**Hand-over after the customer visit: patrol robot for substations**

The customer fits out and maintains substations, and sells inspection equipment through regional dealers. They want a wheeled inspection robot that patrols switch rooms and outdoor yards by itself, reads dials and takes temperatures. It replaces a nightly walk by a technician. They expect 100 a year.

**Site**
- It turns round in a 900 mm aisle and passes under cable ladders at 850 mm.
- Ramps reach 12°, door sills 30 mm. Cable trenches are sometimes left open.
- IP54, 45 °C in the shade, 40 °C in full sun.
- At most 50 kg, for two people to load into a van.

**Work**
- 1 m/s between points, 8 hours a charge. Their charging plan assumes a 25.6 V pack and a mean draw of 78 W.
- They supply the cameras: a zoom block (46 x 50 x 80 mm) and a thermal one (28 x 34 x 32 mm). Both look from at least 600 mm above the floor, all round without unwinding, and from straight up to straight down. Any new aim takes 6 s at most and repeats within 0.1°. Dials must be readable in rain and at night.
- Their dock has two sprung contacts, 60 mm apart and 82 mm above the floor, on a nose 110 mm wide. It gives 29.2 V, 10 A.

**Safety and service**
- It stops when it touches anything, and doesn't roll away or let the cameras droop when stopped.
- One person must be able to push a dead robot clear.
- Dealers' fitters reach the fuses and swap the camera unit on site with hand tools.

**Money and our shop**
- Target price 18,000 euro. Special tooling for the whole robot may cost 15,000 euro at most.
- We are a sheet-metal and machining shop. Our tumbler takes nothing longer than 300 mm, and we have no staff for hand laminating.

**Design reasoning**

## What the aisle, the sill and the trench ask for

I take 43 kg as the mass, 41.8 for the pieces and about 1 for the cables, so each wheel carries 105 N. Three cases size the running gear:

- **Turning on the spot**, with the tyres scrubbing at a friction of 0.8: 0.8 x 422 N x 0.135 m / 0.222 m / 4 x 0.105 m = 5.4 N m a wheel.
- **12° ramp:** 422 x sin 12° x 0.105 / 4 = 2.3 N m a wheel.
- **30 mm sill:** a 210 mm wheel meets its edge 44° from the vertical. With all wheels driven and equally loaded, that needs a grip of about tan 22° = 0.40, and 105 x 0.40 x 0.105 = 4.4 N m a wheel.

## Layout

| Choice | Option | Result |
|---|---|---|
| Steering | Steered front wheels, 35° lock | Sweeps about 1.5 m; the aisle is 0.9 m |
| | Two driven wheels, 75 mm castors | A castor meets the sill at 78° and can't pull itself up |
| | **Four driven, fixed wheels** | Turns within 772 mm; costs tyre wear |
| Camera height | Head on the deck | 314 + 130 = 444 mm, too low |
| | Telescopic mast | Another drive and seal, for a height that never changes |
| | **Fixed column** | 680 mm |
| Head drive | Belt and brake | Needs a brake on each axis to hold after a stop |
| | **Worm, 48:1** | Holds itself; about 43% efficient |
| Cooling | Sealed body | About 2.5 W/K: 63 W gives 25 K, so 70 °C; the computer bears 60 |
| | **Filtered air flow** | About 54 °C |
| Body skin | Injection moulding | A mould for a 607 mm shell would overrun the tooling money |
| | Glass-fibre lay-up | Hand work that we can't staff |
| | **Vacuum-formed ABS** | One simple tool |

The battery lies crosswise between the axles. A wheelbase of 270 less the 60 mm gearboxes leaves 210 for its 170 mm. A longer wheelbase would raise the scrubbing torque.

## Axes: what they need and what they get

| Axis | Needs | Gets |
|---|---|---|
| Wheel | 5.4 N m turning | 0.32 x 30 x 0.9 = 8.6 N m; rated 8, peak 16 |
| Pan, tilt | Under 1 N m, estimated for weight and seals | 0.42 / 2 x 48 x 0.43 = 4.3 N m; rated 4, peak 6 |
| Wiper | Blade drag | 0.05 N m / 38 mm = 1.3 N at mid-blade |

**Wheels.** Each gearbox shaft sits in a keyed socket in a separate axle, which runs in two 6004 bearings with centres 22 mm apart. In a scrubbing turn the outer bearing sees (105 x 37 + 84 x 105) / 22 = 578 N, against a static rating near 5 kN. The gearbox carries torque only. Spring brakes close when power goes.

**Head.** The worm's lead angle is atan(1/12) = 4.8°, and greased friction is about 6°, so it locks. A momentary stall of 8.7 N m puts 8.7 / 0.024 = 360 N on the worm's double-row bearing, rated 1.4 kN static. The play as set is 0.02 mm at a 24 mm radius, or 0.05°. An eccentric in the worm bracket's foot takes up wear. The pan axis runs in two 6807 bearings, the tilt shaft in two 6804.

## Eyes, edges and stopping

The scanner looks through a slot at 448 mm, above the antennas' tips at 387. Four sonars watch lower down. Four drop sensors meet the floor about 275 mm beyond the axles. From 0.8 m/s, 0.1 s of reaction and 2 m/s² of braking take 80 + 160 = 240 mm.

Safety edges at front and rear and a stop button drop one contactor, which cuts all seven drives.

## Keeping water out and the computer cool

A 60 mm fan in the rear door blows in through a louvre and mat. The air leaves through a second pair on the column's back. I estimate 15 m³/h, which carries 4.7 W/K. With the walls that makes 7.2, so 63 W in the body raises the air 9 K. Full sun adds about 23 W: 86 / 7.2 = 12 K above 40 °C.

At the column's foot an 18 mm upstand rises inside the covers, which overlap it by 14 mm.

## Pieces, materials and processes

| Pieces | Material | Process and what it asks |
|---|---|---|
| Tub, tray, bridge, column frame | 5052, 2 to 4 mm | Laser and bend; inner radius equals thickness; blanks over 300 mm, so the router breaks their edges too |
| Sill, bumper beam, rear plate | 5052, 2 to 4 mm | Laser, the last two also bent; over 300 mm, so edges are broken on the router |
| Shell | ABS, 3 mm | Vacuum forming; 2° draft |
| Column covers | ABS, 2.5 mm | Laser, bent hot; no mould |
| Rims | A356 | Sand casting, turned; milling from bar would cut away about four fifths |
| Bearing housings, hubs, pan spindle and table | 6061, 303 | Turning |
| Axles, worms | 42CrMo4 | Turning; ground seats |
| Camera housings, cheeks, head base, lifting grips | 6061 | Milling |
| Head covers, louvres, slot liner, column collar | PA12 | Powder printing; no tool |
| Seals | Foam, EPDM, gasket paper | Laser or rule die |

Bought: gear motors, drivers, steppers, worm wheels, encoders, battery, computer, sensors, tyres, bearings, shaft seals and panel devices.

## Cables

Only the safety edges' leads run outside, under their plates. The head's leads climb the column to five couplers at a window in the frame. Two serve the fixed pan motor and encoder; the others pass a 12-way slip ring, so panning is endless. A slack loop enters the hollow tilt shaft and leaves through its ends into the camera housings. There are no hoses.

## Assembly and service

1. Weld the sill to the tub, coat it, press in nuts; fit drivers and wheel drives.
2. Fit bumper, charging plate, wired tray, bridge and column frame.
3. Lower the shell over the column; fit wheels and rear door.
4. Slide in the scanner, drop in the bench-tested head, close the column.
5. Raise the battery on its hatch from below.

On site, six screws open the door to the main, branch and charge fuses. With the status lamp and the column covers off, five plugs and six screws free the head. Both mats pull out without a tool.

## Check against the brief

| Target | Verdict |
|---|---|
| 900 mm aisle | Met: 772 mm |
| 850 mm height | Met: 769 mm at the worst tilt |
| Sight at 600 mm | Met: 607 mm looking straight down, where the windows sink lowest, and just over 680 mm when level. With a column 20 mm shorter they would sink to 587 mm |
| 50 kg | To be tested: 43 kg is an estimate. The shell covers the tub's ends, so two people lift by bars under the bumper beam and the rear plate; the fingertips hook some 18 mm up into a window behind each bar. Half the weight strains the beam to about 50 MPa. The rear windows are 66 mm wide, which is tight in gloves; they must be widened, and the edge leads beside them moved |
| 1 m/s | Met on open, mapped ground: π x 0.21 x 100 / 60 = 1.1 m/s. Missed in narrow aisles, where anything within a metre holds it to 0.15 m/s. The safety scanner named below must watch its path, not the aisle's walls |
| 12° ramp, 30 mm sill | To be tested; torque suffices. Without suspension a wheel may lift on uneven ground |
| 8 h at 78 W | To be tested: 624 of 768 Wh, to which the safety scanner adds its own draw. By their ratings the constant loads take 49 W and the released brakes 31, so driving needs over 80 W. The share of driving in a patrol must be worked out; the brakes may need a lower holding current |
| IP54 | To be tested |
| 45 °C shade, 40 °C sun | To be tested: 54 and 52 °C inside. Non-stop driving in full sun with dirty mats may pass 60, so a cleaning interval and, when hot, a pause with the brakes closed have to be settled |
| All-round and ±90° view | Met as travel: endless pan, ±90° tilt. Straight down, the robot's own deck is in the way. Will the customer accept that? |
| New aim in 6 s | Met: 4.5 s for 180° of tilt |
| 0.1° repeat | To be tested: 0.05° play plus 0.02° encoder step |
| Rain and night | To be tested; lamp fitted, but only the zoom window has a wiper. Water on the thermal one falsifies temperatures: it needs a wiper too, unless the customer measures only in the dry |
| Dock | Met: 60 apart, 82 high, 9 mm free each side of the nose |
| Stops on touch | Missed, even from 0.15 m/s: 0.1 s and 2 m/s² take 15 + 6 = 21 mm, and the edges are 15 deep. They must be deeper, or the speed lower. Missed too on the flanks, the rear wheels (tyres reach 246 mm from the middle, the rear edges 170), the charging block and everything above 88 mm, which have no safety edge. It slows when scanner or sonars see something within a metre; the scanner is blind behind. A safety-rated scanner in front must stop it short of people from 1 m/s; in reverse it must keep to a speed from which the rear edges can stop it. Flanks, rear wheels, block and upper body need touch sensing, the block's muted only while it docks. Both weigh on the price, and the safety scanner on the 78 W; its fit in the nose must be checked, where shell and tub are some 60 mm apart |
| Open trenches | To be tested up to 0.8 m/s: 240 of 275 mm; missed above, where it relies on the map. The front sensors must sit higher, look out above the safety edge and meet the floor 385 mm beyond the axle: 100 + 250 mm from 1 m/s, plus 35 spare. From their present height the beams would fall at only 13° and take a 12° ramp down for a trench; the stopping distance, ramp crests and wet floors need a test |
| No rolling or drooping | To be tested: spring brakes and locking worms |
| Pushing a dead robot | To be tested; a key switch and a 24 V supply of 1.3 A free the brakes |
| Site service | Met for the head and the fuses. In the charge relay, the charge lead's fuse would lie under the shell, so it sits beside the main one, behind the rear door. The battery needs trestles |
| Price and tooling | Not costed; served by the formed shell, bent covers, printed pieces and sand-cast rims |

I have still to draw the safety scanner, the touch sensing, the higher front drop sensors and the wider rear windows with their edge leads moved. Deeper safety edges join them unless the speed is lowered, and a thermal wiper unless the customer measures only in the dry. The model below is without them. Scanner and drop sensors share the nose, so their places have to be worked out together. I won't release it until they are all in.

design.py (build123d, millimetres) builds the pieces and their assembly, and ends with product, the parts list, where each made piece names the folder of its shop programs. Its other words: bodies: what moves as one, the first standing still; joins: how the copies of a body hold; joints: a tree, each at 0 in the pose drawn; couples: gears, screws, belts and cables; rolls: how it runs on the floor; cables: drawn only; order: each copy with the way it comes from, and how far; show: about six seconds of the product at work; along: threaded on before the wire is fixed; bends: pressed aside as the other moves; yearly: how many are made in a year; spec: the ratings, loads, sizes and flows of such a product; drives: what moves each axis; tools: tool points with their payload. Part 1 of 5:

FILE: design.py
"""Wheeled power inspection robot: a four-wheel skid-steer base, a lidar column and a pan-tilt head with two cameras."""

from functools import cache
from math import atan2, degrees, hypot, pi, radians, sqrt, tan
from typing import NamedTuple

from build123d import *


UP = (Align.CENTER, Align.CENTER, Align.MIN)
DOWN = (Align.CENTER, Align.CENTER, Align.MAX)
SIDES = (-1, 1)
FLIP = Rot(180, 0, 0)

# ---------------------------------------------------------------- standard sizes
PITCH = {3: 0.5, 4: 0.7, 5: 0.8, 6: 1.0, 8: 1.25, 16: 2.0, 20: 1.0}  # M20 has the fine pitch
CLEAR = {3: 3.4, 4: 4.5, 5: 5.5, 6: 6.6}
CAP_HEAD = {3: (5.5, 2.5), 4: (7, 3), 5: (8.5, 4), 6: (10, 5)}  # ISO 4762: diameter, key
BUTTON_HEAD = {3: (5.7, 1.65, 2), 4: (7.6, 2.2, 2.5), 5: (9.5, 2.75, 3), 6: (10.5, 3.3, 4)}  # ISO 7380: diameter, height, key
SUNK_HEAD = 2.24  # ISO 10642: head diameter over thread diameter
CLINCH = {4: (5.4, 7.9, 2), 5: (6.4, 8.7, 2), 6: (8.7, 11, 4)}  # shank, body, height
FLUSH_NUT_D = 7.4  # M4, self-clinching, level with both faces of the sheet; its hexagon and the groove that the sheet flows into are not drawn
STANDOFF_D, STANDOFF_L = 4.2, 8
TIGHT, PUSH, BOND = 0.02, 0.01, 0.03  # a pin's interference, the play of a push fit, and that of a seat that takes retaining compound
NEST_GAP = 0.5  # a side, where one folded piece sits in another; the screws draw the free legs up
DRILL_POINT = 118
LEAD_IN = 0.5
GASKET_T, GASKET_GAP = 1, 0.8  # EPDM sheet, and what it is squeezed to
JOINTING_T = 0.8  # hard gasket paper, for a joint that carries load
FOAM_T, FOAM_GAP = 1.5, 1  # closed-cell foam, and what it is squeezed to
LOCK_NUT = {3: (5.5, 2.4, 4), 4: (7, 3.2, 5), 5: (8, 4.7, 6.2), 6: (10, 5.2, 7)}  # ISO 10511: across flats, hexagon, overall height
THIN_NUT_T = 3  # ISO 4035, M6
LARGE_WASHER = (6.4, 18, 1.6)  # ISO 7093, M6
RJ45_PLUG = (11.7, 8, 20)  # IEC 60603-7: width, height, and how far it stands out of its port

# ---------------------------------------------------------------- running gear; lengths along an axle count outward from the housing's flange
WHEEL_D, WHEELBASE = 210, 270
AXLE_X, AXLE_Z = WHEELBASE / 2, WHEEL_D / 2
TYRE_IN, TYRE_OUT, TYRE_SHOULDER, TREAD_GROOVES, TREAD_DEPTH = 47, 95, 15, 30, 1.5
RIM_D, RIM_SEAT_D, RIM_IN, RIM_FACE, RIM_FLANGE = 150, 142, 49, 93, 4
RIM_WALL, RIM_DISC, RIM_DRAFT, RIM_RECESS_D, RIM_RECESS = 4, 6, 2, 60, 90
RIM_WINDOWS, RIM_WINDOW_R, RIM_WINDOW_L, RIM_WINDOW_W, RIM_WINDOW_ANGLE = 5, 52, 44, 17, 54
WHEEL_PCD, WHEEL_RING_D, WHEEL_RING_T = 43, 59, 2
HUB_PILOT_D, HUB_SEAL_D, HUB_FLANGE_D, HUB_FLANGE, HUB_FACE, HUB_END = 26, 30, 58, 76, 85, 89.5
HUB_CAP_T = 4.5
WHEEL_BEARING = (20, 42, 12)  # 6004-2RS
WHEEL_BEARING_AT = (28, 50)
WHEEL_BEARING_END = WHEEL_BEARING_AT[1] + WHEEL_BEARING[2]
AXLE_SLEEVE_D, AXLE_START, AXLE_SOCKET_END, AXLE_END_D, AXLE_END = 26.5, 4, 25, 17, 88.5
AXLE_RELIEF_D, AXLE_KEYWAY_END = 6, 21.5  # the cross hole that the socket's keyway runs out into
HUB_KEY, HUB_KEY_AT = (5, 20, 3, 2.3), 75  # DIN 6885: width, length, depth in the shaft, depth in the hub
HOUSING_FLANGE_D, HOUSING_FLATS, HOUSING_FLANGE_T, HOUSING_NOSE_D, HOUSING_L = 104, 68, 8, 50, 74
HOUSING_SCREW_PITCH, HOUSING_THROAT = (80, 40), 36
WHEEL_CLIP = (44.5, 1.85, 1.75)  # DIN 472 for a 42 bore: groove diameter, groove width, thickness
SEAL_W = 7
GEARBOX_SIDE, GEARBOX_FLANGE_T, GEARBOX_PILOT_D, GEARBOX_PILOT_H, GEARBOX_PCD = 60, 8, 50, 3, 70  # 60 mm planetary frame
GEARBOX_SHAFT_D, GEARBOX_SHAFT_L, GEARBOX_L, MOTOR_END, GEARMOTOR_L, BRAKE_D = 14, 23, 66, 110, 143, 46

# ---------------------------------------------------------------- chassis
TUB_L, TUB_W, TUB_H, TUB_T, TUB_Z, TUB_CORNER_GAP = 450, 300, 140, 3, 60, 0.3
TUB_WINDOW = GEARBOX_SIDE + 2
CORNER_PLUG, CORNER_PLUG_T = (18, 18, 1), 12
HATCH, HATCH_T, HATCH_OPENING, HATCH_SCREW_X, HATCH_SCREW_Y, HATCH_WASHER = (252, 288, 8), 3, (216, 256, 3), (40, 117), (90, 137), (5.3, 10, FOAM_GAP)
HATCH_GUIDE_W, HATCH_GUIDE_PLAY, CATCH_AT, CATCH_REACH, CATCH_W, CATCH_T = 40, 2.5, (136, 45), 14, 16, 3
SILL_Z, SILL_T, SILL_GAP, SILL_SLOT_PLAY = 67, 2, 0.8, (3.5, 1.5)  # the play of the shell's screws, inward and outward
SILL_LAND, SILL_LAND_X = 40, 60
SHELL_SCREW_X, SHELL_SCREW_Y, SHELL_BLOCK, INSERT = (45, 215), 183, (20, 20), (5, 6, 10)  # the block's length and height; the insert's thread, hole and length
APRON_T, APRON_W, APRON_START, APRON_SCREW_X, APRON_SCREW_Y = 3, 260, 190, 203, (-115, -40, 40, 115)
APRON_WINDOW, APRON_WINDOW_AT, APRON_WING = (56, 76, 10), (252, 58), (238, 185)
DROP_SENSOR, DROP_SENSOR_AT, DROP_EYE_X, DROP_BEAM_D = (36, 36, 16), (246, 160), -6, 6
DROP_ANGLE, DROP_TOE = 70, 25  # from the plumb line, and outward: each beam meets the floor 275 beyond its wheel's axle, just outside the tread
REAR_PLATE_T, REAR_PLATE_START, REAR_PLATE_W, REAR_PLATE_END, REAR_FLANGE_X, REAR_FLANGE_Y = 4, 160, 284, 330, 325, (64, 170)
GRIP, GRIP_R, GRIP_AT, GRIP_SCREW_PITCH = (12, 72, 8), 3, ((287, 58), (-307, 88)), 50  # under the bumper beam and the rear plate, clear of the safety edges' leads
REAR_WINDOW, REAR_WINDOW_AT = (36, 66, 10), (-282, 88)  # for the fingertips; in front the bumper beam's windows take them
BLOCK, BLOCK_R, BLOCK_GAP, CONTACT_Y, CONTACT_Z = (42, 110, 37), 3, 1, 30, 22  # the dock's nose reaches the contacts between the rear safety edges, which stand 5 further out
CONTACT_D, CONTACT_T, CONTACT_STUD_L, CONTACT_NECK_D, CONTACT_NECK_L = 26, 5, 57, 10, 34
BATTERY, BATTERY_PAD, BATTERY_PAD_T, BATTERY_PAD_GAP = (170, 250, 130), (30, 56, 3), 3, 2
BATTERY_PLUG, BATTERY_PLUG_AT, BATTERY_PLUG_FUNNEL = (28, 10, 26), (-62, 70), 2.5
CLAMP_T, CLAMP_LEG_W, CLAMP_FOOT, CLAMP_TAB_W, CLAMP_TAB_H, CLAMP_SCREW = 1.5, 60, 106, 80, 30, (98, 18)
CLAMP_TOP = BATTERY[2] + 2 * BATTERY_PAD_GAP + CLAMP_T
DRIVER, DRIVER_Z, DRIVER_SCREW_PITCH = (76, 130, 28), 116, (56, 110)
TRAY_T, TRAY_Z, TRAY_L, TRAY_W, TRAY_LIP, TRAY_SCREW_PITCH, WALL_UNIT_Z = 2, 206, 492, 284, 14, (476, 140), 176
GROMMET = (30, 24, 34, 32)  # hole, bore, rim and lip
GROMMET_AT = [(200, 0), (-200, 0)]
BRIDGE_L, BRIDGE_T, BRIDGE_Z, BRIDGE_LEG_END, BRIDGE_SCREW_Z, BRIDGE_SCREW_PITCH, BRIDGE_HOLE_D = 160, 4, 262, 170, 185, 55, 90
BRIDGE_RIB, BRIDGE_RIB_END, BRIDGE_RIB_W, KEY_HOLE_D = 26, 14, 170, 9  # the flanges' height under the spine and under the deck, and the length of the higher part
CONTROL_BOARD, CONTROL_BOARD_HOLES, CONTROL_BOARD_AT, BOARD_T = (110, 84), (100, 74), (153, 90), 1.6
AXIS_BOARD, AXIS_BOARD_HOLES = (66, 42), (58, 34)
PLUG_PITCH, SENSOR_PLUG_PITCH, PLUG_ROW_Y, PLUG_H = 13, 11, 34, 3
CONTROL_PLUGS = {  # upright, in two rows
    name: ((k - (len(row) - 1) / 2) * pitch, side * PLUG_ROW_Y)
    for side, pitch, row in ((1, PLUG_PITCH, ("supply", "docked", "stop monitor", "lamp", "computer", "head", "drives")),
                             (-1, SENSOR_PLUG_PITCH, ("sonar 3", "sonar 4", "drop 3", "drop 4", "sonar 1", "sonar 2", "drop 1", "drop 2")))
    for k, name in enumerate(row)
}
AXIS_PLUGS = {"bus in": (0, -1), "motor": (-17, -1), "accessories": (-11, 1), "encoder": (4, 1), "bus out": (18, 1)}  # lying: x, and the lower or upper edge

# ---------------------------------------------------------------- shell and what it carries
SHELL_FRONT, SHELL_REAR, SHELL_W, SHELL_Z, SHELL_T, SHELL_DRAFT = 293, -314, 388, 70, 3, 2
DECK_Z, TAIL_Z, TAIL_START, NOSE_R, TAIL_R, TAIL_BLEND_R, SHOULDER_R = 283, 266, -104, 52, 34, 300, 28
SPINE_W, SPINE_Z, SPINE_REAR, SPINE_NOSE_R, SPINE_EDGE_R, SPINE_BLEND_R, SPINE_SETBACK = 220, 314, -102, 90, 9, 6, 2
AXLE_SLOT_W, COLLAR, COLLAR_T = 56, (74, 2 * (AXLE_Z - SILL_Z - SILL_T), 4), 8
SONAR_Y, SONAR_Z, SONAR_D, SONAR_RIM_D, SONAR_L = 96, 179, 16, 19, 22
REAR_SONAR_Y = 140
LAMP_X, LAMP_D, LAMP_H, PANEL_HOLE_D = 106, 34, 32, 22.3
ANTENNA_AT, ANTENNA_H, ANTENNA_STUD = (3, 133), 104, 8
STOP_AT, STOP_BACKING_D, BACKING_T = (-170, 118), 70, 2  # on the tail deck
DOOR, DOOR_T, DOOR_OPENING, DOOR_SCREW, SERVICE_Z, SERVICE_PITCH, SERVICE_DROP, SERVICE_RISE = (240, 116, 10), 2, (204, 80, 8), (111, 49), 172, 46, 16, 22
SERVICE_X = -35  # the middle of the door's devices, beside the fan
BUMPER_X, BUMPER_HALF, BUMPER_TIP_Y, BUMPER_SWEEP = 300, 160, 252, 14
BUMPER_Z, BUMPER_H, BUMPER_DEPTH = 66, 22, 15
EDGE_LEAD_AT, LEAD_GROMMET = (257, 128), (8, 3.2, 12, 10)  # where a safety edge's lead goes through the sill

# ---------------------------------------------------------------- column; x counts from the pan axis
COLUMN_X = -8
COLUMN, COLUMN_R, COLUMN_TOP, COVER_T, COVER_SPLIT, COVER_GAP = (145, 135), 14, 542, 2.5, -44, 0.3
CAP_T, COVER_SPACER = 2, (CLEAR[4], 12, 3)
COLUMN_SEAL_T, COLUMN_SEAL_GAP, COLUMN_SEAL_LAP, SEAM_STRIP_W = 4, 3, 1.5, 12
DECK_SEAL_T, DECK_SEAL_GAP, DECK_SEAL_LAP = 6, 4.1, 3  # against dust; it stays squeezed while forming and cold lower the deck by 1.8
UPSTAND_H, UPSTAND_T, UPSTAND_PLAY, UPSTAND_BOND, UPSTAND_FLANGE = 18, 1.5, 0.75, 0.25, (6, 2)  # the play to the covers, the gap in the deck's opening, and the flange's lap and thickness
SLOT_Z, SLOT_H, SLOT_START = 448, 20, -8
LINER_T, LINER_GAP, LINER_LAP, LINER_FALL, LINER_LIP = 2.5, 0.1, 5, 2, 5
LIDAR_SEAL_W, LIDAR_SEAL_T, LIDAR_SEAL_GAP = 4, 3, 2
FRAME_T, FRAME_W, FRAME_REAR, FRAME_FRONT, FRAME_TOP = 4, 124, -67, 58, COLUMN_TOP - CAP_T
FRAME_FOOT_Y, FRAME_SCREW_Y, FRAME_SCREW_PITCH, FRAME_NOTCH = 90, 79, 42, (-22, 32)
FRAME_WINDOW, FRAME_WINDOW_Z = (84, 52, 8), 372  # in the rear web, for a hand at the head's plugs; and the height of its sill
SADDLE_T, SADDLE_L, SADDLE_LEG, SADDLE_SCREW_X, SADDLE_SCREW_Z = 3, 116, 24, (-28, 8, 44), 524
COVER_SCREW_X, COVER_SCREW_Z = -30, (344, 512)
LIDAR_X, LIDAR_D, LIDAR_H, LIDAR_Z, LIDAR_PCD = 8, 100, 74, 384, 76
SHELF_T, SHELF_L, SHELF_FLANGE, SHELF_SCREW_PITCH, SHELF_SCREW_Z = 3, 90, 28, 56, 365
PAN_BOARD_Z = 321
COUPLER, NECK_COUPLER_AT = (12, 7, 6), [(-17, 0), (-32, -9), (-32, 9)]  # the bus, then the two cameras
DRIVE_COUPLERS = {"Bus coupler": (8, 4, 1.5), "Encoder coupler": (12, 5, 2), "Motor coupler": (13, 4, 2.5)}  # width, ways and pitch: no plug fits another circuit's socket
COLUMN_COUPLERS, COLUMN_COUPLER_PITCH, COLUMN_COUPLER_PROUD = ("visible camera", "motor", "encoder", "bus out", "thermal camera"), 18, 4  # their mouths stand above the window's sill

# ---------------------------------------------------------------- cooling: in at the service door, out at the column's back
FAN_X, FAN_SIDE, FAN_T, FAN_PITCH, FAN_BORE, FAN_STUD_L = 69, 60, 25, 50, 56, 35  # 60 mm fan frame
FAN_HUB_D, FAN_BLADES, FAN_BLADE, FAN_BLADE_ANGLE, FAN_GUARD_D, FAN_GUARD_T = 26, 7, (16, 1), 55, 42, 2  # a blade's chord and thickness
LOUVRE, LOUVRE_T, LOUVRE_WINDOW, PLENUM = (70, 80, 3), 2, (60, 70), 3  # the plenum keeps the mat off the wall, so that its whole face works
SLATS, SLAT_DEPTH, SLAT_T, SLAT_ANGLE = 9, 7, 1.2, 45
LOUVRE_PEG, LOUVRE_PEG_AT = (3, DOOR_T), (20, 37.5)
MAT, MAT_T, MAT_LEDGE, MAT_TAB, MAT_TAB_X = (LOUVRE[0] - 2 * LOUVRE_T, LOUVRE[1] - 2 * LOUVRE_T), 8, 1.5, (16, 12), 20
OUTLET, OUTLET_Z = (LOUVRE_WINDOW[0], FRAME_WINDOW[1], 4), FRAME_WINDOW_Z + FRAME_WINDOW[1] / 2

# ---------------------------------------------------------------- head
PAN_ANGLE, TILT_ANGLE, TILT_RANGE, TILT_OVERRUN = 102, 40, 90, 3
PAD, PAD_R, PAD_T, PAD_GAP, PAD_BORE, HEAD_SPACER = (128, 116), 20, 12, 8, 85, (6.4, 10)
FOOT, FOOT_R, FOOT_T, FOOT_SCREW_PITCH = (134, 122), 22, 8, (96, 84)
FOOT_Z = COLUMN_TOP + PAD_GAP
BASE_D, BASE_TOP_D, BASE_H, BASE_STEP_D, BASE_TOP, BASE_BOSS_D, BASE_BOSS = 112, 110, 28, 102, 32, 84, -15  # heights above the foot's underside
BASE_POCKET = (57, 94, 12)  # inner and outer diameter and floor of the lightening groove
BASE_DRAIN_D, BASE_DRAIN_Z = 4, BASE_POCKET[2] + 1  # at the back: water that passes the table's skirt runs out of the groove
PAN_BEARING, PAN_BEARING_AT, PAN_SEAL = (35, 47, 7), (-11, 13), (40, 52, SEAL_W)  # 6807-2RS
PAN_CLIP = (48.2, 1.6, 1.5, 2.3)  # snap ring SB 47: groove diameter, groove width, thickness, radial width
PAN_SHOULDER_D, PAN_LIP_D, SPINDLE_TOP, SPINDLE_PCD, CABLE_BORE = 38.5, 43, 35, 26, 10
THRUST_STEP_D, THRUST_STEP = 33, 1  # on the thrust washer's underside
TABLE_D, TABLE_SKIRT, TABLE_UNDER, TABLE_TOP = 110, 29, 33, 39
TILT_Z = 680  # looking straight down, the windows are 73 lower
NECK_TOP_D, BARREL_D, BARREL_EDGE_R = 88, 89, 5
CHEEK_IN, CHEEK_T, CHEEK_W, CHEEK_HEAD_D, CHEEK_BLEND_R, CHEEK_SCREW_X = 24, 15, 44, 78, 12, 11
FLANK_SEAL_RING, FLANK_SEAL_W = (30, 42), 8
CHEEK_H = TILT_Z - FOOT_Z - TABLE_TOP
TILT_BEARING, TILT_SEAL, TILT_COLLAR_D, TILT_END_D, TILT_SHAFT_END = (20, 32, 7), (20, 28, 4), 23.5, 18, 57  # 6804-2RS
TILT_JOURNAL_D, TILT_RACE = 19.98, 0.4  # the inner rings slide on, so no fitting force goes through the balls
STOP_PIN_D, STOP_PIN_R, STOP_PIN_AT, TILT_CABLE_AT = 5, 21, -19.5, -11
HEAD_COVER_SCREWS = [(35, 6), (10, -62)]  # ahead of and above the tilt axis; the cameras uncover the upper ones at the ends of their range
TILT_BOARD_DROP, BOARD_SPACER = 58, 3
CAMERA_IN, VISIBLE_W, THERMAL_W, CAMERA_TOP, CAMERA_BOTTOM = 44, 84, 56, 36, -32
CAMERA_REAR, CAMERA_FRONT, CAMERA_WALL, CAMERA_R, THERMAL_BELLY_R, PORT_INSET, PORT_BOSS_D, PORT_BLEND_R = -73, 66, 3, 8, 22, 3.8, 7, 8.5
REAR_LID_T, FRONT_LID_T, SHIELD_T, SHIELD_FRONT, SHIELD_SCREW_X = 3, 6, 2, 80, (-50, 45)
CAMERA_HUB_D, CAMERA_HUB_FLATS, CAMERA_HUB_T, CAMERA_HUB_PILOT, CAMERA_HUB_PCD = 44, 33, 10, 24, 35
VISIBLE_LENS, THERMAL_LENS, WINDOW_D, WINDOW_T, WINDOW_LAP = (97, 2), (72, 4), {"visible": 46, "thermal": 38}, 2, 4
FILL_LAMP_AT, WIPER_AT, WIPER_L, WIPER_PARK, WIPER_SWEEP = (61, 18), (62, -17), 60, -5, 64

# ---------------------------------------------------------------- worm drive, the same for pan and tilt
# Its frame stands at the wheel's centre: z along the wheel's shaft toward the mounting face, y toward the worm, x toward the motor.
MODULE, WHEEL_TEETH, WORM_D, PRESSURE_ANGLE, BACKLASH = 1, 48, 12, 20, 0.02  # the backlash as set: 0.05 degrees
WORM_LEAD = pi * MODULE
CENTRES = (MODULE * WHEEL_TEETH + WORM_D) / 2
WORM_WHEEL_D, WORM_WHEEL_W, WORM_HUB_D, WORM_HUB_END, WHEEL_SHAFT_D, MOUNT = 51, 8, 30, 16, 20, 23
WHEEL_KEY, WHEEL_KEY_AT = (6, 14, 3.5, 2.8), 8.5
STEPPER_AT, STEPPER_SIDE, STEPPER_L, STEPPER_PITCH, STEPPER_PILOT, STEPPER_SHAFT = 30, 42.3, 38, 31, (22, 2), (5, 24, 0.5)  # NEMA 17
NEAR_BEARING, NEAR_AT = (10, 19, 7), 18  # 3800, double-row angular contact: it locates the worm and takes its thrust both ways
FAR_BEARING, FAR_RACE, FAR_AT, FAR_FLOAT = (5, 11, 5), 0.4, -17.5, 0.5  # 685: it floats in its bore, clear of the floor
WORM_CLIP = (9.5, 0.9, 0.8)  # snap ring SW 10: groove diameter, groove width, thickness
RETAINER, RETAINER_PITCH, RETAINER_SLOT = (16, 20, 2.7), 0.75, (2, 1)  # bore, thread and thickness of the ring that clamps the near bearing; width and depth of its spanner's slots
WORM_THREAD, WORM_RELIEF_D, WORM_CORNER, WORM_COLLAR_D, WORM_COLLAR_AT, WORM_SET_AT, WORM_END = (-6.5, 6.5), 9.2, 0.6, 12.5, 12, 14.5, 27.7
BRACKET_FOOT_T, BRACKET_SPINE, BRACKET_LUG, BRACKET_PLATE_AT, BRACKET_FILLET, WHEEL_RELIEF_R = 4, (23, 37.5, 9), (-19, -12), 16.5, 5.5, 26
BRACKET_EAR, BRACKET_DOWEL_AT, BRACKET_DOWEL, STAY_SCREWS = (-23, 22), (-29, 18), (3, 10), [(22.5, 25), (22.5, 35)]
BRACKET_SIDE, BRACKET_FOOT_IN = 21, 19
BRACKET_BEVEL = (3, 1.5)  # along and across the worm: the outer corners of lug and motor plate clear the head cover
# An eccentric in a slot of the far ear swings the bracket about its dowel: 0.36 each way at the worm. Until the tips meet the roots it takes up 0.4 degrees of wear.
ECCENTRIC_AT, ECCENTRIC, ECCENTRIC_BOSS, ECCENTRIC_THROW = (29, -8), (10, 6), (7.1, 2.5), 0.8  # across flats and height; the boss's diameter and length
ENCODER_D, READER, READER_Y, READER_SCREW_Y, READER_PITCH = 34, (22, 12, 8), -23.5, -26, 15
TILT_DRIVE_LEAN = 26
SPINDLE_END, SLIP_RING_D, SLIP_RING_TOP, SLIP_FLANGE, SLIP_ROTOR_D, ROTOR_SLEEVE_L, STAY_T = -11, 12.4, -1.5, (26, 3, 19), 5, 6, 2


# ================================================================ ways of modelling
class Holes(NamedTuple):
    """A set of like holes; each place lies in the mouth, with +z pointing out."""

    places: list
    d: float
    depth: float
    tapped: bool = False
    blind: bool = False
    reamed: bool = False
    sink: float = 0

    @property
    def core(self):
        return self.d - PITCH[self.d] if self.tapped else round(self.d - (0.1 if self.d < 6 else 0.3), 1) if self.reamed else self.d

    @property
    def drilled(self):
        return self.depth + (2 * PITCH[self.d] if self.tapped and self.blind else 1 if self.reamed and self.blind else 0)


def facing(point, normal, x_dir=None):
    return Location(Plane(origin=point, x_dir=x_dir, z_dir=normal))


def deeper(places, depth):
    return [place * Pos(0, 0, -depth) for place in places]


def behind(places, grip):
    """Where the nut sits that takes each screw."""
    return [place * FLIP for place in deeper(places, grip)]


def seen_from(frame, places):
    return [frame.inverse() * place for place in places]


def each(frames, places):
    return [frame * place for frame in frames for place in places]


def grid(x, y, z=0):
    return [Pos(i * x / 2, j * y / 2, z) for i in SIDES for j in SIDES]


def ring_of(diameter, count, start=0, z=0):
    return [Rot(0, 0, start + k * 360 / count) * Pos(diameter / 2, 0, z) for k in range(count)]


def drill(*sets):
    """Cuts sets of holes from the part that is being built."""
    for holes in sets:
        with Locations(*holes.places):
            Cylinder(holes.d / 2, holes.depth, align=DOWN, mode=Mode.SUBTRACT)
            if holes.blind:
                point = holes.core / 2 / tan(radians(DRILL_POINT / 2))
                add(turned([(0, -holes.drilled - point), (holes.core, -holes.drilled), (holes.core, 0), (0, 0)]), mode=Mode.SUBTRACT)
            if holes.sink:
                Cone(holes.d / 2, holes.sink / 2, (holes.sink - holes.d) / 2, align=DOWN, mode=Mode.SUBTRACT)


def outline(corners, plane=Plane.XY):
    """A sketch through corners (x, y) or (x, y, radius)."""
    area = sum(a[0] * b[1] - b[0] * a[1] for a, b in zip(corners, [*corners[1:], corners[0]]))
    with BuildSketch() as sketch:
        Polygon(*[corner[:2] for corner in corners[:: 1 if area > 0 else -1]], align=None)
        for x, y, *radius in corners:
            if any(radius):
                fillet(sketch.vertices().sort_by_distance((x, y, 0))[0], radius[0])
    return plane * sketch.sketch


def chamfered(profile):
    """A turned profile of (diameter, z) or (diameter, z, chamfer), with its chamfers worked in."""
    points = []
    for before, (d, z, *size), after in zip([profile[-1], *profile], profile, [*profile[1:], profile[0]]):
        for other in (before, after) if size else ():
            share = size[0] / hypot((other[0] - d) / 2, other[1] - z)
            points.append((d + (other[0] - d) * share, z + (other[1] - z) * share))
        points += [] if size else [(d, z)]
    return points


def half_section(profile):
    return outline([(d / 2, z) for d, z in chamfered(profile)], Plane.XZ)


def turned(profile):
    with BuildPart() as body:
        revolve(half_section(profile), Axis.Z)
    return body.part


def sleeve(bore, outside, start, end, edge=0.3):
    return [(bore, start, edge), (outside, start, edge), (outside, end, edge), (bore, end, edge)]


def folded(line, t, plane=Plane.XY):
    """The section of a sheet of thickness t that lies left of the line, bent to an inner radius of t."""
    points = [Vector(*p) for p in line]
    ways = [(b - a).normalized() for a, b in zip(points, points[1:])]
    right, left = [], []
    for point, a, b in zip(points, [ways[0], *ways], [*ways, ways[-1]]):
        turn = a.cross(b).Z
        other = point + Vector(-a.Y - b.Y, a.X + b.X) * (t / (1 + a.dot(b)))
        radii = (0, 0) if abs(turn) < 1e-6 else (2 * t, t) if turn > 0 else (t, 2 * t)
        right.append((point.X, point.Y, radii[0]))
        left.append((other.X, other.Y, radii[1]))
    return outline(right + left[::-1], plane)


def channel(width, height, t, plane):
    """A folded U with its web's outer face on the origin; a negative height turns the legs down."""
    line = [(-width / 2, height), (-width / 2, 0), (width / 2, 0), (width / 2, height)]
    return folded(line if height > 0 else line[::-1], t, plane)


def cut_keyseat(key, shaft_d, at):
    with BuildSketch(Plane.YZ.offset(shaft_d / 2 - key[2])) as seat:
        with Locations((0, at)):
            SlotOverall(key[1], key[0], rotation=90)
    extrude(seat.sketch, amount=key[0], mode=Mode.SUBTRACT)


def cut_keyway(key, bore, start, end):
    with Locations((0, 0, start)):
        Box(bore / 2 + key[3], key[0], end - start, align=(Align.MIN, Align.CENTER, Align.MIN), mode=Mode.SUBTRACT)


def key_place(key, shaft_d, at):
    return facing((shaft_d / 2 - key[2], 0, at), (1, 0, 0), (0, 0, 1))


# ================================================================ where things stand
LEAN = tan(radians(SHELL_DRAFT))
COLLAR_FACE = SHELL_W / 2 - SHELL_T + 0.2
TUB = Pos(0, 0, TUB_Z)
AXLES = [Pos(x, side * (TUB_W / 2 + JOINTING_T), AXLE_Z) * Rot(0, 0, 90 + 90 * side) * Rot(90, 0, 0) for side in SIDES for x in (AXLE_X, -AXLE_X)]
SILL = Pos(0, 0, SILL_Z)
APRON = Pos(0, 0, TUB_Z - APRON_T)
REAR_PLATE = Pos(0, 0, TUB_Z - REAR_PLATE_T)
FLOOR = Pos(0, 0, TUB_Z - FOAM_GAP)  # top of the battery hatch
TRAY = Pos(0, 0, TRAY_Z)
BRIDGE = Pos(COLUMN_X, 0, BRIDGE_Z)
SHELF = Pos(COLUMN_X + LIDAR_X, 0, LIDAR_Z)
COLUMN_FOOT = Pos(COLUMN_X, 0, SPINE_Z)
SADDLE = Pos(COLUMN_X, 0, FRAME_TOP)
BASE = Pos(COLUMN_X, 0, FOOT_Z)
PAN = BASE * Rot(0, 0, PAN_ANGLE)
BARREL = PAN * Pos(0, 0, TILT_Z - FOOT_Z)
TILT = BARREL * Rot(0, -TILT_ANGLE, 0)
TILT_SHAFT = TILT * Rot(90, 0, 0)
CHEEKS = [BARREL * Rot(0, 0, turn) * Rot(90, 0, 0) * Pos(0, 0, CHEEK_IN) for turn in (0, 180)]
DRIVE_ON_CHEEK = Rot(0, 0, -90 - TILT_DRIVE_LEAN) * Pos(0, 0, -MOUNT)
DRIVE_ON_BASE = Pos(0, 0, BASE_BOSS - MOUNT)
DRIVES = [BASE * DRIVE_ON_BASE, CHEEKS[0] * DRIVE_ON_CHEEK]
WHEEL_SHAFTS = [PAN * DRIVE_ON_BASE, TILT_SHAFT * Pos(0, 0, CHEEK_IN - MOUNT)]
WORM_AXIS = Pos(0, CENTRES, 0) * Rot(0, 90, 0)
WORM_SEATS = each(DRIVES, [WORM_AXIS])
WORMS = [seat * Rot(0, 0, WHEEL_TEETH * turn) for seat, turn in zip(WORM_SEATS, (PAN_ANGLE, TILT_ANGLE + 90 + TILT_DRIVE_LEAN))]  # turned 48 times as far as their wheels are
WORM_SET_TURN = Rot(0, 0, 90)
OPTICS = TILT * facing((0, 0, 0), (1, 0, 0), (0, 1, 0))  # x to the left, y up, z along the line of sight
DRIVERS = [facing((side * (TUB_L / 2 - TUB_T), 0, DRIVER_Z), (-side, 0, 0), (0, 0, 1)) for side in (1, -1)]
BLOCK_PLACE = Pos(BLOCK[0] / 2 - REAR_PLATE_END, 0, TUB_Z)
CONTACTS = [facing((-BLOCK[0] / 2, side * CONTACT_Y, CONTACT_Z), (-1, 0, 0)) for side in SIDES]
DROP_SENSORS = [Pos(end * DROP_SENSOR_AT[0], side * DROP_SENSOR_AT[1], SILL_Z + SILL_T) * Rot(0, 0, side * (90 - end * (90 - DROP_TOE))) for end in (1, -1) for side in SIDES]
EDGE_LEADS = [SILL * Pos(end * EDGE_LEAD_AT[0], side * EDGE_LEAD_AT[1], SILL_T) for end, side in ((1, 1), (-1, -1), (-1, 1))]
REAR_EDGES = [Pos(-REAR_FLANGE_X, side * sum(REAR_FLANGE_Y) / 2, BUMPER_Z) * Rot(0, 0, 180) for side in SIDES]
CONTROL_BOARD_PLACE = TRAY * Pos(*CONTROL_BOARD_AT, STANDOFF_L - TRAY_T)
AXIS_BOARDS = [
    facing((COLUMN_X + FRAME_REAR + STANDOFF_L, 0, PAN_BOARD_Z), (1, 0, 0), (0, 1, 0)),
    BARREL * facing((-CHEEK_W / 2 - BOARD_SPACER, 0, -TILT_BOARD_DROP), (-1, 0, 0), (0, -1, 0)),
]


def on_end(end, y, z):
    """A place on the shell's front (end 1) or rear (end -1) face."""
    return facing(((SHELL_FRONT if end > 0 else SHELL_REAR) - end * LEAN * (z - SHELL_Z), y, z), (end, 0, LEAN), (0, end, 0))


def on_tail(x, y):
    """A place on the shell's sloping tail deck."""
    end = SHELL_REAR + LEAN * (TAIL_Z - SHELL_Z)
    slope = (DECK_Z - TAIL_Z) / (TAIL_START - end)
    return facing((x, y, TAIL_Z + slope * (x - end)), (-slope, 0, 1), (0, 1, 0))


SONARS = [on_end(end, side * y, SONAR_Z) for end, y in ((1, SONAR_Y), (-1, REAR_SONAR_Y)) for side in SIDES]
LAMP = Pos(LAMP_X, 0, SPINE_Z)
STOP = on_tail(*STOP_AT)
ANTENNAS = [Pos(ANTENNA_AT[0], side * ANTENNA_AT[1], DECK_Z) for side in SIDES]
SERVICE = on_end(-1, 0, SERVICE_Z)
DOOR_FACE = SERVICE * Pos(0, 0, FOAM_GAP + DOOR_T)
PANEL = {
    name: Pos(SERVICE_X + k * SERVICE_PITCH, y)
    for y, row in ((-SERVICE_DROP, ("Reset button", "Brake release", "Isolator")), (SERVICE_RISE, ("Service socket", "Rescue socket"))) for k, name in enumerate(row, -1)
}
VENTS = [DOOR_FACE * Pos(FAN_X, 0), facing((COLUMN_X - COLUMN[0] / 2, 0, OUTLET_Z), (-1, 0, 0), (0, -1, 0))]  # inlet and outlet; y up, z out
FAN = VENTS[0] * Pos(0, 0, -DOOR_T)
LOUVRE_PEGS = [Pos(side * LOUVRE_PEG_AT[0], LOUVRE_PEG_AT[1]) for side in SIDES]
REAR_WALL = facing((-TUB_L / 2, 0, WALL_UNIT_Z), (-1, 0, 0), (0, 1, 0))


class Unit(NamedTuple):
    """A bought electrical unit, and what each of its sockets leads to. With a pitch the sockets are in its side; ports names those that take an RJ45 plug."""

    size: tuple
    at: tuple
    sockets: tuple
    pitch: float = 0
    ports: tuple = ()
    turn: float = 0


SWITCH_PORTS = ("service socket", "radio", "thermal camera", "lidar", "visible camera", "computer")
TRAY_UNITS = {  # switch and radio stand behind the bridge and face ahead
    "Computer": Unit((140, 110, 46), (150, -80), ("supply", "switch", "inertial unit", "control board"), 20, ("switch",)),
    "Inertial unit": Unit((36, 36, 16), (96, 26), ("computer",)),
    "Ethernet switch": Unit((116, 44, 22), (-137, -79), (*SWITCH_PORTS, "supply"), 16, SWITCH_PORTS, -90),
    "Converter 12 V": Unit((64, 44, 22), (34, -115), ("in", "radio", "lidar", "switch", "fan", "computer")),
    "Radio": Unit((58, 44, 22), (-132, 108), ("left antenna", "switch", "right antenna", "supply"), 14, ("switch",), -90),
    "Converter 24 V": Unit((64, 44, 22), (34, 115), ("in", "head")),
    "Battery socket": Unit((56, 40, 20), BATTERY_PLUG_AT, ("minus", "gauge", "plus")),
    "Safety relay": Unit((100, 45, 22), (-150, 54), ("supply", "reset", "brake release", "rear edges", "rear driver", "stop button", "coil", "edge", "front driver", "monitor")),
    "Contactor": Unit((56, 40, 30), (-190, -62), ("in", "out", "coil")),
    "Charge relay": Unit((46, 36, 24), (-196, -114), ("contacts", "plus", "minus", "docked")),
}
WALL_UNITS = {
    "Distribution block": Unit((140, 30, 18), (-30, 0), (
        "converter 12 V", "to contactor", "from contactor", "front driver", "rear driver", "control board", "converter 24 V", "battery minus", "safety relay", "charge minus", "isolator", "brake release",
    )),
    "Fuse holder": Unit((56, 30, 20), (72, 0), ("isolator", "charge plus", "battery plus")),
}
UNITS = TRAY_UNITS | WALL_UNITS
SOCKET, SIDE_SOCKET_Z, UNIT_THREAD, UNIT_NOTCH, UNIT_FOOT_T = (9, 10, 4), 12, 6, 10, 3


def unit_place(name):
    return (TRAY if name in TRAY_UNITS else REAR_WALL) * Pos(*UNITS[name].at) * Rot(0, 0, UNITS[name].turn)


def unit_feet(name):
    length, width, _ = UNITS[name].size
    x, y = ((length - UNIT_NOTCH) / 2, 0) if UNITS[name].pitch else (length / 4, (width - UNIT_NOTCH) / 2)
    return [Pos(side * x, side * y, UNIT_FOOT_T) for side in SIDES]


def unit_sockets(name):
    (length, width, height), _, leads, pitch, *_ = UNITS[name]
    row = {lead: (k - (len(leads) - 1) / 2) * (pitch or (length - 4) / len(leads)) for k, lead in enumerate(leads)}
    return {lead: facing((x, width / 2, SIDE_SOCKET_Z), (0, 1, 0), (1, 0, 0)) if pitch else Pos(x, 0, height) for lead, x in row.items()}


def socket_size(name, lead):
    return RJ45_PLUG if lead in UNITS[name].ports else SOCKET


# Screw places lie under the heads, with +z pointing out.
HOUSING_SCREWS = grid(*HOUSING_SCREW_PITCH, HOUSING_FLANGE_T)
GEARBOX_SCREWS = [place * FLIP for place in ring_of(GEARBOX_PCD, 4, 45, -GEARBOX_FLANGE_T)]
WHEEL_SCREWS = ring_of(WHEEL_PCD, RIM_WINDOWS, 0, RIM_RECESS + WHEEL_RING_T)
WHEEL_TURN = Rot(0, 0, RIM_WINDOW_ANGLE)
SHELL_BLOCKS = [Rot(0, 0, turn) * Pos(end * x, SHELL_SCREW_Y, SILL_Z + SILL_T) for turn in (0, 180) for end in SIDES for x in SHELL_SCREW_X]
SHELL_SCREWS = behind(SHELL_BLOCKS, SILL_T)
HATCH_SCREWS = [
    FLOOR * Pos(x, y, -HATCH_T) * FLIP for side in SIDES
    for x, y in [*[(side * HATCH_SCREW_X[1], k * HATCH_SCREW_Y[0]) for k in (-1, 0, 1)], *[(k * HATCH_SCREW_X[0], side * HATCH_SCREW_Y[1]) for k in SIDES]]
]
CATCHES = [Rot(0, 0, turn) * FLOOR * Pos(*CATCH_AT, -HATCH_T) * FLIP for turn in (0, 180)]
CATCH_SCREWS = deeper(CATCHES, -CATCH_T)
APRON_SEATS = [TUB * Pos(end * APRON_SCREW_X, y) * FLIP for end in (1, -1) for y in APRON_SCREW_Y]
APRON_SCREWS = deeper(APRON_SEATS[:4], -APRON_T) + deeper(APRON_SEATS[4:], -REAR_PLATE_T)
GRIPS = [plate * Pos(x, side * y) for plate, (x, y) in zip((APRON, REAR_PLATE), GRIP_AT) for side in SIDES]
GRIP_HOLES = [Pos(0, side * GRIP_SCREW_PITCH / 2) for side in SIDES]
GRIP_SCREWS = deeper(each(GRIPS[:2], GRIP_HOLES), -APRON_T) + deeper(each(GRIPS[2:], GRIP_HOLES), -REAR_PLATE_T)
DROP_FEET = [Pos(0, side * (DROP_SENSOR[1] / 2 - 5)) * FLIP for side in SIDES]
DROP_SCREWS = deeper(each(DROP_SENSORS, DROP_FEET), -SILL_T)
BLOCK_FEET = [Pos(0, side * (BLOCK[1] / 2 - 10)) * FLIP for side in SIDES]
BLOCK_SCREWS = deeper(each([BLOCK_PLACE], BLOCK_FEET), -REAR_PLATE_T)
CLAMP_NUTS = each([FLOOR], grid(2 * CLAMP_SCREW[0], 2 * CLAMP_SCREW[1], CLAMP_T))
DRIVER_FEET = [place * FLIP for place in grid(*DRIVER_SCREW_PITCH)]
DRIVER_SCREWS = deeper(each(DRIVERS, DRIVER_FEET), -TUB_T)
TRAY_SCREWS = each([TRAY], grid(*TRAY_SCREW_PITCH))
CASE_SCREWS, UNIT_SCREWS = ([unit_place(name) * foot for name in units for foot in unit_feet(name)] for units in (TRAY_UNITS, WALL_UNITS))
DOOR_HOLES = [Pos(k * DOOR_SCREW[0], side * DOOR_SCREW[1]) for side in SIDES for k in (-1, 0, 1)]
DOOR_SCREWS = each([DOOR_FACE], DOOR_HOLES)
FAN_HOLES = behind(grid(FAN_PITCH, FAN_PITCH), FAN_T)
FAN_NUTS = each([FAN], FAN_HOLES)
FAN_STUDS = deeper(FAN_NUTS, FAN_T + DOOR_T)
CONTROL_BOARD_SCREWS = each([CONTROL_BOARD_PLACE], grid(*CONTROL_BOARD_HOLES, BOARD_T))
AXIS_BOARD_SCREWS = each(AXIS_BOARDS, grid(*AXIS_BOARD_HOLES, BOARD_T))
BRIDGE_SCREWS = [facing((COLUMN_X + k * BRIDGE_SCREW_PITCH, side * (TUB_W / 2 + NEST_GAP + BRIDGE_T), BRIDGE_SCREW_Z), (0, side, 0)) for side in SIDES for k in (-1, 0, 1)]
FRAME_SCREWS = [BRIDGE * Pos(k * FRAME_SCREW_PITCH, side * FRAME_SCREW_Y, FRAME_T) for side in SIDES for k in (-1, 0, 1)]
SHELF_SCREWS = [facing((COLUMN_X + LIDAR_X + k * SHELF_SCREW_PITCH / 2, side * FRAME_W / 2, SHELF_SCREW_Z), (0, side, 0)) for side in SIDES for k in SIDES]
LIDAR_FEET = [place * FLIP for place in ring_of(LIDAR_PCD, 4, 45)]
SIDE_COVER_SCREWS = [facing((COLUMN_X + COVER_SCREW_X, side * COLUMN[1] / 2, z), (0, side, 0)) for side in SIDES for z in COVER_SCREW_Z]
REAR_COVER_SCREWS = [facing((COLUMN_X - COLUMN[0] / 2, 0, z), (-1, 0, 0)) for z in COVER_SCREW_Z]
COVER_SCREWS = SIDE_COVER_SCREWS + REAR_COVER_SCREWS
COVER_SEATS = deeper(COVER_SCREWS, COVER_T + COVER_SPACER[2])
SADDLE_SCREWS = [facing((COLUMN_X + x, side * FRAME_W / 2, SADDLE_SCREW_Z), (0, side, 0)) for side in SIDES for x in SADDLE_SCREW_X]
FOOT_NUTS = grid(*FOOT_SCREW_PITCH, FOOT_T)
BRACKET_SCREWS, BRACKET_DOWELS = ([Pos(*at, MOUNT - BRACKET_FOOT_T) * FLIP] for at in (BRACKET_EAR, BRACKET_DOWEL_AT))
ECCENTRIC_SEAT = facing((*ECCENTRIC_AT, MOUNT - BRACKET_FOOT_T), (0, 0, -1), Vector(BRACKET_DOWEL_AT) - Vector(ECCENTRIC_AT))  # x toward the dowel: the middle of its range
STEPPER_GRIP = 3.5
STEPPER_SCREWS = [WORM_AXIS * place * FLIP for place in grid(STEPPER_PITCH, STEPPER_PITCH, STEPPER_AT - STEPPER_GRIP)]
READER_SCREWS = [Pos(side * READER_PITCH / 2, READER_SCREW_Y, MOUNT - READER[2]) * FLIP for side in SIDES]
STAY_PLACES = [Pos(x, y, -BRACKET_SIDE - STAY_T) * FLIP for x, y in STAY_SCREWS]
SLIP_RING_SCREWS = [place * FLIP for place in ring_of(SLIP_FLANGE[2], 2, -35, -BRACKET_SIDE - STAY_T)]
SPINDLE_SCREWS = ring_of(SPINDLE_PCD, 4, 45, TABLE_TOP)
CHEEK_FEET = [facing((side * CHEEK_SCREW_X, -CHEEK_H, CHEEK_T / 2), (0, -1, 0)) for side in SIDES]
CHEEK_DOWEL = facing((0, -CHEEK_H, CHEEK_T / 2), (0, -1, 0))
CHEEK_SCREWS = deeper(each(CHEEKS, CHEEK_FEET), TABLE_UNDER - TABLE_TOP)
CHEEK_COVER_SCREWS = [Pos(side * x, y, CHEEK_T + COVER_T) for x, y in HEAD_COVER_SCREWS for side in SIDES]
STOP_ANGLE = TILT_RANGE + TILT_OVERRUN + degrees(STOP_PIN_D / STOP_PIN_R)
STOP_PINS = [Rot(0, 0, side * STOP_ANGLE) * Pos(0, STOP_PIN_R) * FLIP for side in SIDES]
SHAFT_PIN = facing((0, TILT_COLLAR_D / 2, STOP_PIN_AT), (0, 1, 0))
CAMERA_HUBS = [TILT * facing((0, side * CAMERA_IN, 0), (0, side, 0), (1, 0, 0)) for side in SIDES]

CAMERA_HUB_SCREWS = [place * FLIP for place in ring_of(CAMERA_HUB_PCD, 4, 45)]
CAMERA_SET_AT = CAMERA_WALL + CAMERA_HUB_T / 2
LID_FRONT, LID_REAR = CAMERA_FRONT + GASKET_GAP, CAMERA_REAR - GASKET_GAP - REAR_LID_T


# ================================================================ running gear
HOUSING_PROFILE = [
    (GEARBOX_PILOT_D, 0, LEAD_IN), (HOUSING_FLANGE_D, 0, LEAD_IN), (HOUSING_FLANGE_D, HOUSING_FLANGE_T, LEAD_IN), (HOUSING_NOSE_D, HOUSING_FLANGE_T, 1),
    (HOUSING_NOSE_D, HOUSING_L, 1), (WHEEL_BEARING[1], HOUSING_L, 1),
    (WHEEL_BEARING[1], WHEEL_BEARING_END + WHEEL_CLIP[1]), (WHEEL_CLIP[0], WHEEL_BEARING_END + WHEEL_CLIP[1]), (WHEEL_CLIP[0], WHEEL_BEARING_END), (WHEEL_BEARING[1], WHEEL_BEARING_END),
    (WHEEL_BEARING[1], WHEEL_BEARING_AT[0]), (HOUSING_THROAT, WHEEL_BEARING_AT[0]), (HOUSING_THROAT, GEARBOX_PILOT_H + 0.5), (GEARBOX_PILOT_D, GEARBOX_PILOT_H + 0.5),
]
HOUSING_HOLES = [Holes(behind(HOUSING_SCREWS, HOUSING_FLANGE_T), CLEAR[6], HOUSING_FLANGE_T), Holes(deeper(GEARBOX_SCREWS, GEARBOX_FLANGE_T), 5, HOUSING_FLANGE_T, tapped=True)]


def make_bearing_housing():
    with BuildPart() as housing:
        revolve(half_section(HOUSING_PROFILE), Axis.Z)
        Box(2 * HOUSING_FLANGE_D, HOUSING_FLATS, HOUSING_L, align=UP, mode=Mode.INTERSECT)
        drill(*HOUSING_HOLES)
    return housing.part


def make_housing_gasket():
    with BuildPart() as gasket:
        with BuildSketch():
            Circle(HOUSING_FLANGE_D / 2)
            Rectangle(HOUSING_FLANGE_D, HOUSING_FLATS, mode=Mode.INTERSECT)
            RectangleRounded(TUB_WINDOW, TUB_WINDOW, TUB_T, mode=Mode.SUBTRACT)
            with GridLocations(*HOUSING_SCREW_PITCH, 2, 2):
                Circle(CLEAR[6] / 2, mode=Mode.SUBTRACT)
        extrude(amount=JOINTING_T)
    return gasket.part


AXLE_PROFILE = [
    (GEARBOX_SHAFT_D + 0.03, AXLE_START, LEAD_IN), (AXLE_SLEEVE_D, AXLE_START, LEAD_IN), (AXLE_SLEEVE_D, WHEEL_BEARING_AT[0], 0.3), (WHEEL_BEARING[0], WHEEL_BEARING_AT[0]),
    (WHEEL_BEARING[0], WHEEL_BEARING_END - 0.5, LEAD_IN), (AXLE_END_D - 0.02, WHEEL_BEARING_END - 0.5), (AXLE_END_D - 0.02, AXLE_END, LEAD_IN), (0, AXLE_END),
    (0, AXLE_SOCKET_END), (GEARBOX_SHAFT_D + 0.03, AXLE_SOCKET_END),
]
AXLE_THREAD = Holes([Pos(0, 0, AXLE_END)], 6, 17, tapped=True, blind=True)
AXLE_RELIEF = Holes([facing((AXLE_SLEEVE_D / 2, 0, AXLE_KEYWAY_END), (1, 0, 0))], AXLE_RELIEF_D, AXLE_SLEEVE_D / 2 - 2)


def make_axle():
    with BuildPart() as axle:
        revolve(half_section(AXLE_PROFILE), Axis.Z)
        drill(AXLE_THREAD, AXLE_RELIEF)
        cut_keyseat(HUB_KEY, AXLE_END_D, HUB_KEY_AT)
        cut_keyway(HUB_KEY, GEARBOX_SHAFT_D, AXLE_START, AXLE_KEYWAY_END)
    return axle.part


SPACER_L = WHEEL_BEARING_AT[1] - WHEEL_BEARING_AT[0] - WHEEL_BEARING[2]
AXLE_SPACER_PROFILE = sleeve(WHEEL_BEARING[0] + 0.2, 25, 0, SPACER_L)
BEARING_SPACER_PROFILE = sleeve(HOUSING_THROAT + 1, WHEEL_BEARING[1] - 0.1, 0, SPACER_L)


def make_bearing_spacer():
    with BuildPart() as spacer:
        revolve(half_section(BEARING_SPACER_PROFILE), Axis.Z)
    return spacer.part


def make_axle_spacer():
    with BuildPart() as spacer:
        revolve(half_section(AXLE_SPACER_PROFILE), Axis.Z)
    return spacer.part


HUB_PROFILE = [
    (AXLE_END_D, WHEEL_BEARING_END, LEAD_IN), (HUB_PILOT_D, WHEEL_BEARING_END, 0.3), (HUB_PILOT_D, WHEEL_BEARING_END + 2.5), (HUB_SEAL_D, WHEEL_BEARING_END + 2.5, 1), (HUB_SEAL_D, HUB_FLANGE),
    (HUB_FLANGE_D, HUB_FLANGE, LEAD_IN), (HUB_FLANGE_D, HUB_FACE, LEAD_IN), (HUB_PILOT_D - 0.05, HUB_FACE), (HUB_PILOT_D - 0.05, HUB_END, LEAD_IN), (AXLE_END_D, HUB_END, LEAD_IN),
]
HUB_HOLES = Holes(ring_of(WHEEL_PCD, RIM_WINDOWS, 0, HUB_FACE), 6, HUB_FACE - HUB_FLANGE, tapped=True)


def make_hub():
    with BuildPart() as hub:
        revolve(half_section(HUB_PROFILE), Axis.Z)
        cut_keyway(HUB_KEY, AXLE_END_D, WHEEL_BEARING_END, HUB_END)
        drill(HUB_HOLES)
    return hub.part


HUB_CAP_PROFILE = [(CLEAR[6], 0), (HUB_PILOT_D - 0.5, 0, 0.3), (HUB_PILOT_D - 0.5, HUB_CAP_T, 1.2), (6 * SUNK_HEAD, HUB_CAP_T), (CLEAR[6], HUB_CAP_T - (6 * SUNK_HEAD - CLEAR[6]) / 2)]


def make_hub_cap():
    with BuildPart() as cap:
        revolve(half_section(HUB_CAP_PROFILE), Axis.Z)
    return cap.part


RIM_INSIDE_D = RIM_SEAT_D - 2 * RIM_WALL
RIM_BACK = RIM_FACE - RIM_DISC
RIM_PROFILE = [
    (RIM_INSIDE_D, RIM_IN), (RIM_D, RIM_IN, 1), (RIM_D, RIM_IN + RIM_FLANGE), (RIM_SEAT_D, RIM_IN + RIM_FLANGE), (RIM_SEAT_D, RIM_FACE - RIM_FLANGE), (RIM_D, RIM_FACE - RIM_FLANGE),
    (RIM_D, RIM_FACE, 1), (RIM_RECESS_D, RIM_FACE, LEAD_IN), (RIM_RECESS_D, RIM_RECESS), (HUB_PILOT_D, RIM_RECESS), (HUB_PILOT_D, HUB_FACE, LEAD_IN),
    (RIM_RECESS_D + 4, HUB_FACE), (RIM_RECESS_D + 12, RIM_BACK), (RIM_INSIDE_D - 2 * (RIM_BACK - RIM_IN) * tan(radians(RIM_DRAFT)), RIM_BACK),
]
RIM_HOLES = Holes(deeper(WHEEL_SCREWS, WHEEL_RING_T), CLEAR[6], RIM_RECESS - HUB_FACE)
RIM_FILLET, RIM_WINDOW_END_R = 4, 5.5


def rim_windows():
    """Five ovals, each of two long arcs and two round ends."""
    end = RIM_WINDOW_L / 2 - RIM_WINDOW_END_R
    rise = RIM_WINDOW_W / 2 - RIM_WINDOW_END_R
    offset_x = (end**2 - rise**2) / (2 * rise)
    touch = Vector(0, end) + Vector(offset_x, end).normalized() * RIM_WINDOW_END_R
    with BuildSketch() as oval:
        with BuildLine():
            for side in SIDES:
                ThreePointArc((side * touch.X, -touch.Y), (side * RIM_WINDOW_W / 2, 0), (side * touch.X, touch.Y))
                ThreePointArc((-touch.X, side * touch.Y), (0, side * RIM_WINDOW_L / 2), (touch.X, side * touch.Y))
        make_face()
    with BuildSketch() as windows:
        with PolarLocations(RIM_WINDOW_R, RIM_WINDOWS):
            add(oval.sketch)
    return windows.sketch


def make_rim():
    with BuildPart() as rim:
        revolve(half_section(RIM_PROFILE), Axis.Z)
        fillet(rim.edges().filter_by(GeomType.CIRCLE).filter_by_position(Axis.Z, RIM_BACK - 0.1, RIM_BACK + 0.1).sort_by(SortBy.RADIUS)[-1], RIM_FILLET)
        extrude(rim_windows(), amount=2 * RIM_FACE, both=True, mode=Mode.SUBTRACT)
        drill(RIM_HOLES)
    return rim.part


def make_wheel_ring():
    with BuildPart() as ring:
        with BuildSketch():
            Circle(WHEEL_RING_D / 2)
            Circle(HUB_PILOT_D / 2 + 0.5, mode=Mode.SUBTRACT)
            with PolarLocations(WHEEL_PCD / 2, RIM_WINDOWS):
                Circle(CLEAR[6] / 2, mode=Mode.SUBTRACT)
        extrude(amount=WHEEL_RING_T)
    return ring.part


def make_tyre():
    seat, flange, crown = RIM_SEAT_D / 2, RIM_D / 2, WHEEL_D / 2
    with BuildPart() as tyre:
        revolve(outline([
            (seat, RIM_IN + RIM_FLANGE), (flange, RIM_IN + RIM_FLANGE), (flange, RIM_IN), (flange + 6, TYRE_IN, 10), (crown, TYRE_IN, TYRE_SHOULDER),
            (crown, TYRE_OUT, TYRE_SHOULDER), (flange + 6, TYRE_OUT, 10), (flange, RIM_FACE), (flange, RIM_FACE - RIM_FLANGE), (seat, RIM_FACE - RIM_FLANGE),
        ], Plane.XZ), Axis.Z)
        with Locations(*ring_of(WHEEL_D, TREAD_GROOVES, 0, (TYRE_IN + TYRE_OUT) / 2)):
            Box(2 * TREAD_DEPTH, 2, TYRE_OUT - TYRE_IN, mode=Mode.SUBTRACT)
    return tyre.part


GEARMOTOR_SOCKET = facing((0, BRAKE_D / 2 + 6, -(MOTOR_END + GEARMOTOR_L) / 2), (0, 1, 0))


def make_gearmotor():
    with BuildPart() as motor:
        with BuildSketch():
            RectangleRounded(GEARBOX_SIDE, GEARBOX_SIDE, 5)
        extrude(amount=-GEARBOX_FLANGE_T)
        revolve(half_section([
            (0, -GEARMOTOR_L), (BRAKE_D, -GEARMOTOR_L, 2), (BRAKE_D, -MOTOR_END), (GEARBOX_SIDE - 3, -MOTOR_END, 2), (GEARBOX_SIDE - 3, -GEARBOX_L), (GEARBOX_SIDE - 1, -GEARBOX_L),
            (GEARBOX_SIDE - 1, 0), (GEARBOX_PILOT_D - 0.02, 0), (GEARBOX_PILOT_D - 0.02, GEARBOX_PILOT_H, LEAD_IN), (GEARBOX_SHAFT_D + 0.1, GEARBOX_PILOT_H), (GEARBOX_SHAFT_D + 0.1, -25), (0, -25),
        ]), Axis.Z)
        with Locations(GEARMOTOR_SOCKET):
            Cylinder(7, 10, align=DOWN)
        drill(Holes(GEARBOX_SCREWS, CLEAR[5], GEARBOX_FLANGE_T))
    return motor.part


def make_gearmotor_shaft():
    with BuildPart() as shaft:
        revolve(half_section([(0, -25), (GEARBOX_SHAFT_D, -25), (GEARBOX_SHAFT_D, GEARBOX_SHAFT_L, LEAD_IN), (0, GEARBOX_SHAFT_L)]), Axis.Z)
        with Locations(key_place(HUB_KEY, GEARBOX_SHAFT_D, 13)):
            add(make_key(HUB_KEY[0], 16))
    return shaft.part


# ================================================================ chassis
TUB_JIG_HOLES = Holes(seen_from(TUB, deeper(HATCH_SCREWS + CATCHES, HATCH_T + FOAM_GAP) + deeper(TRAY_SCREWS, TRAY_T)), CLINCH[5][0], TUB_T)
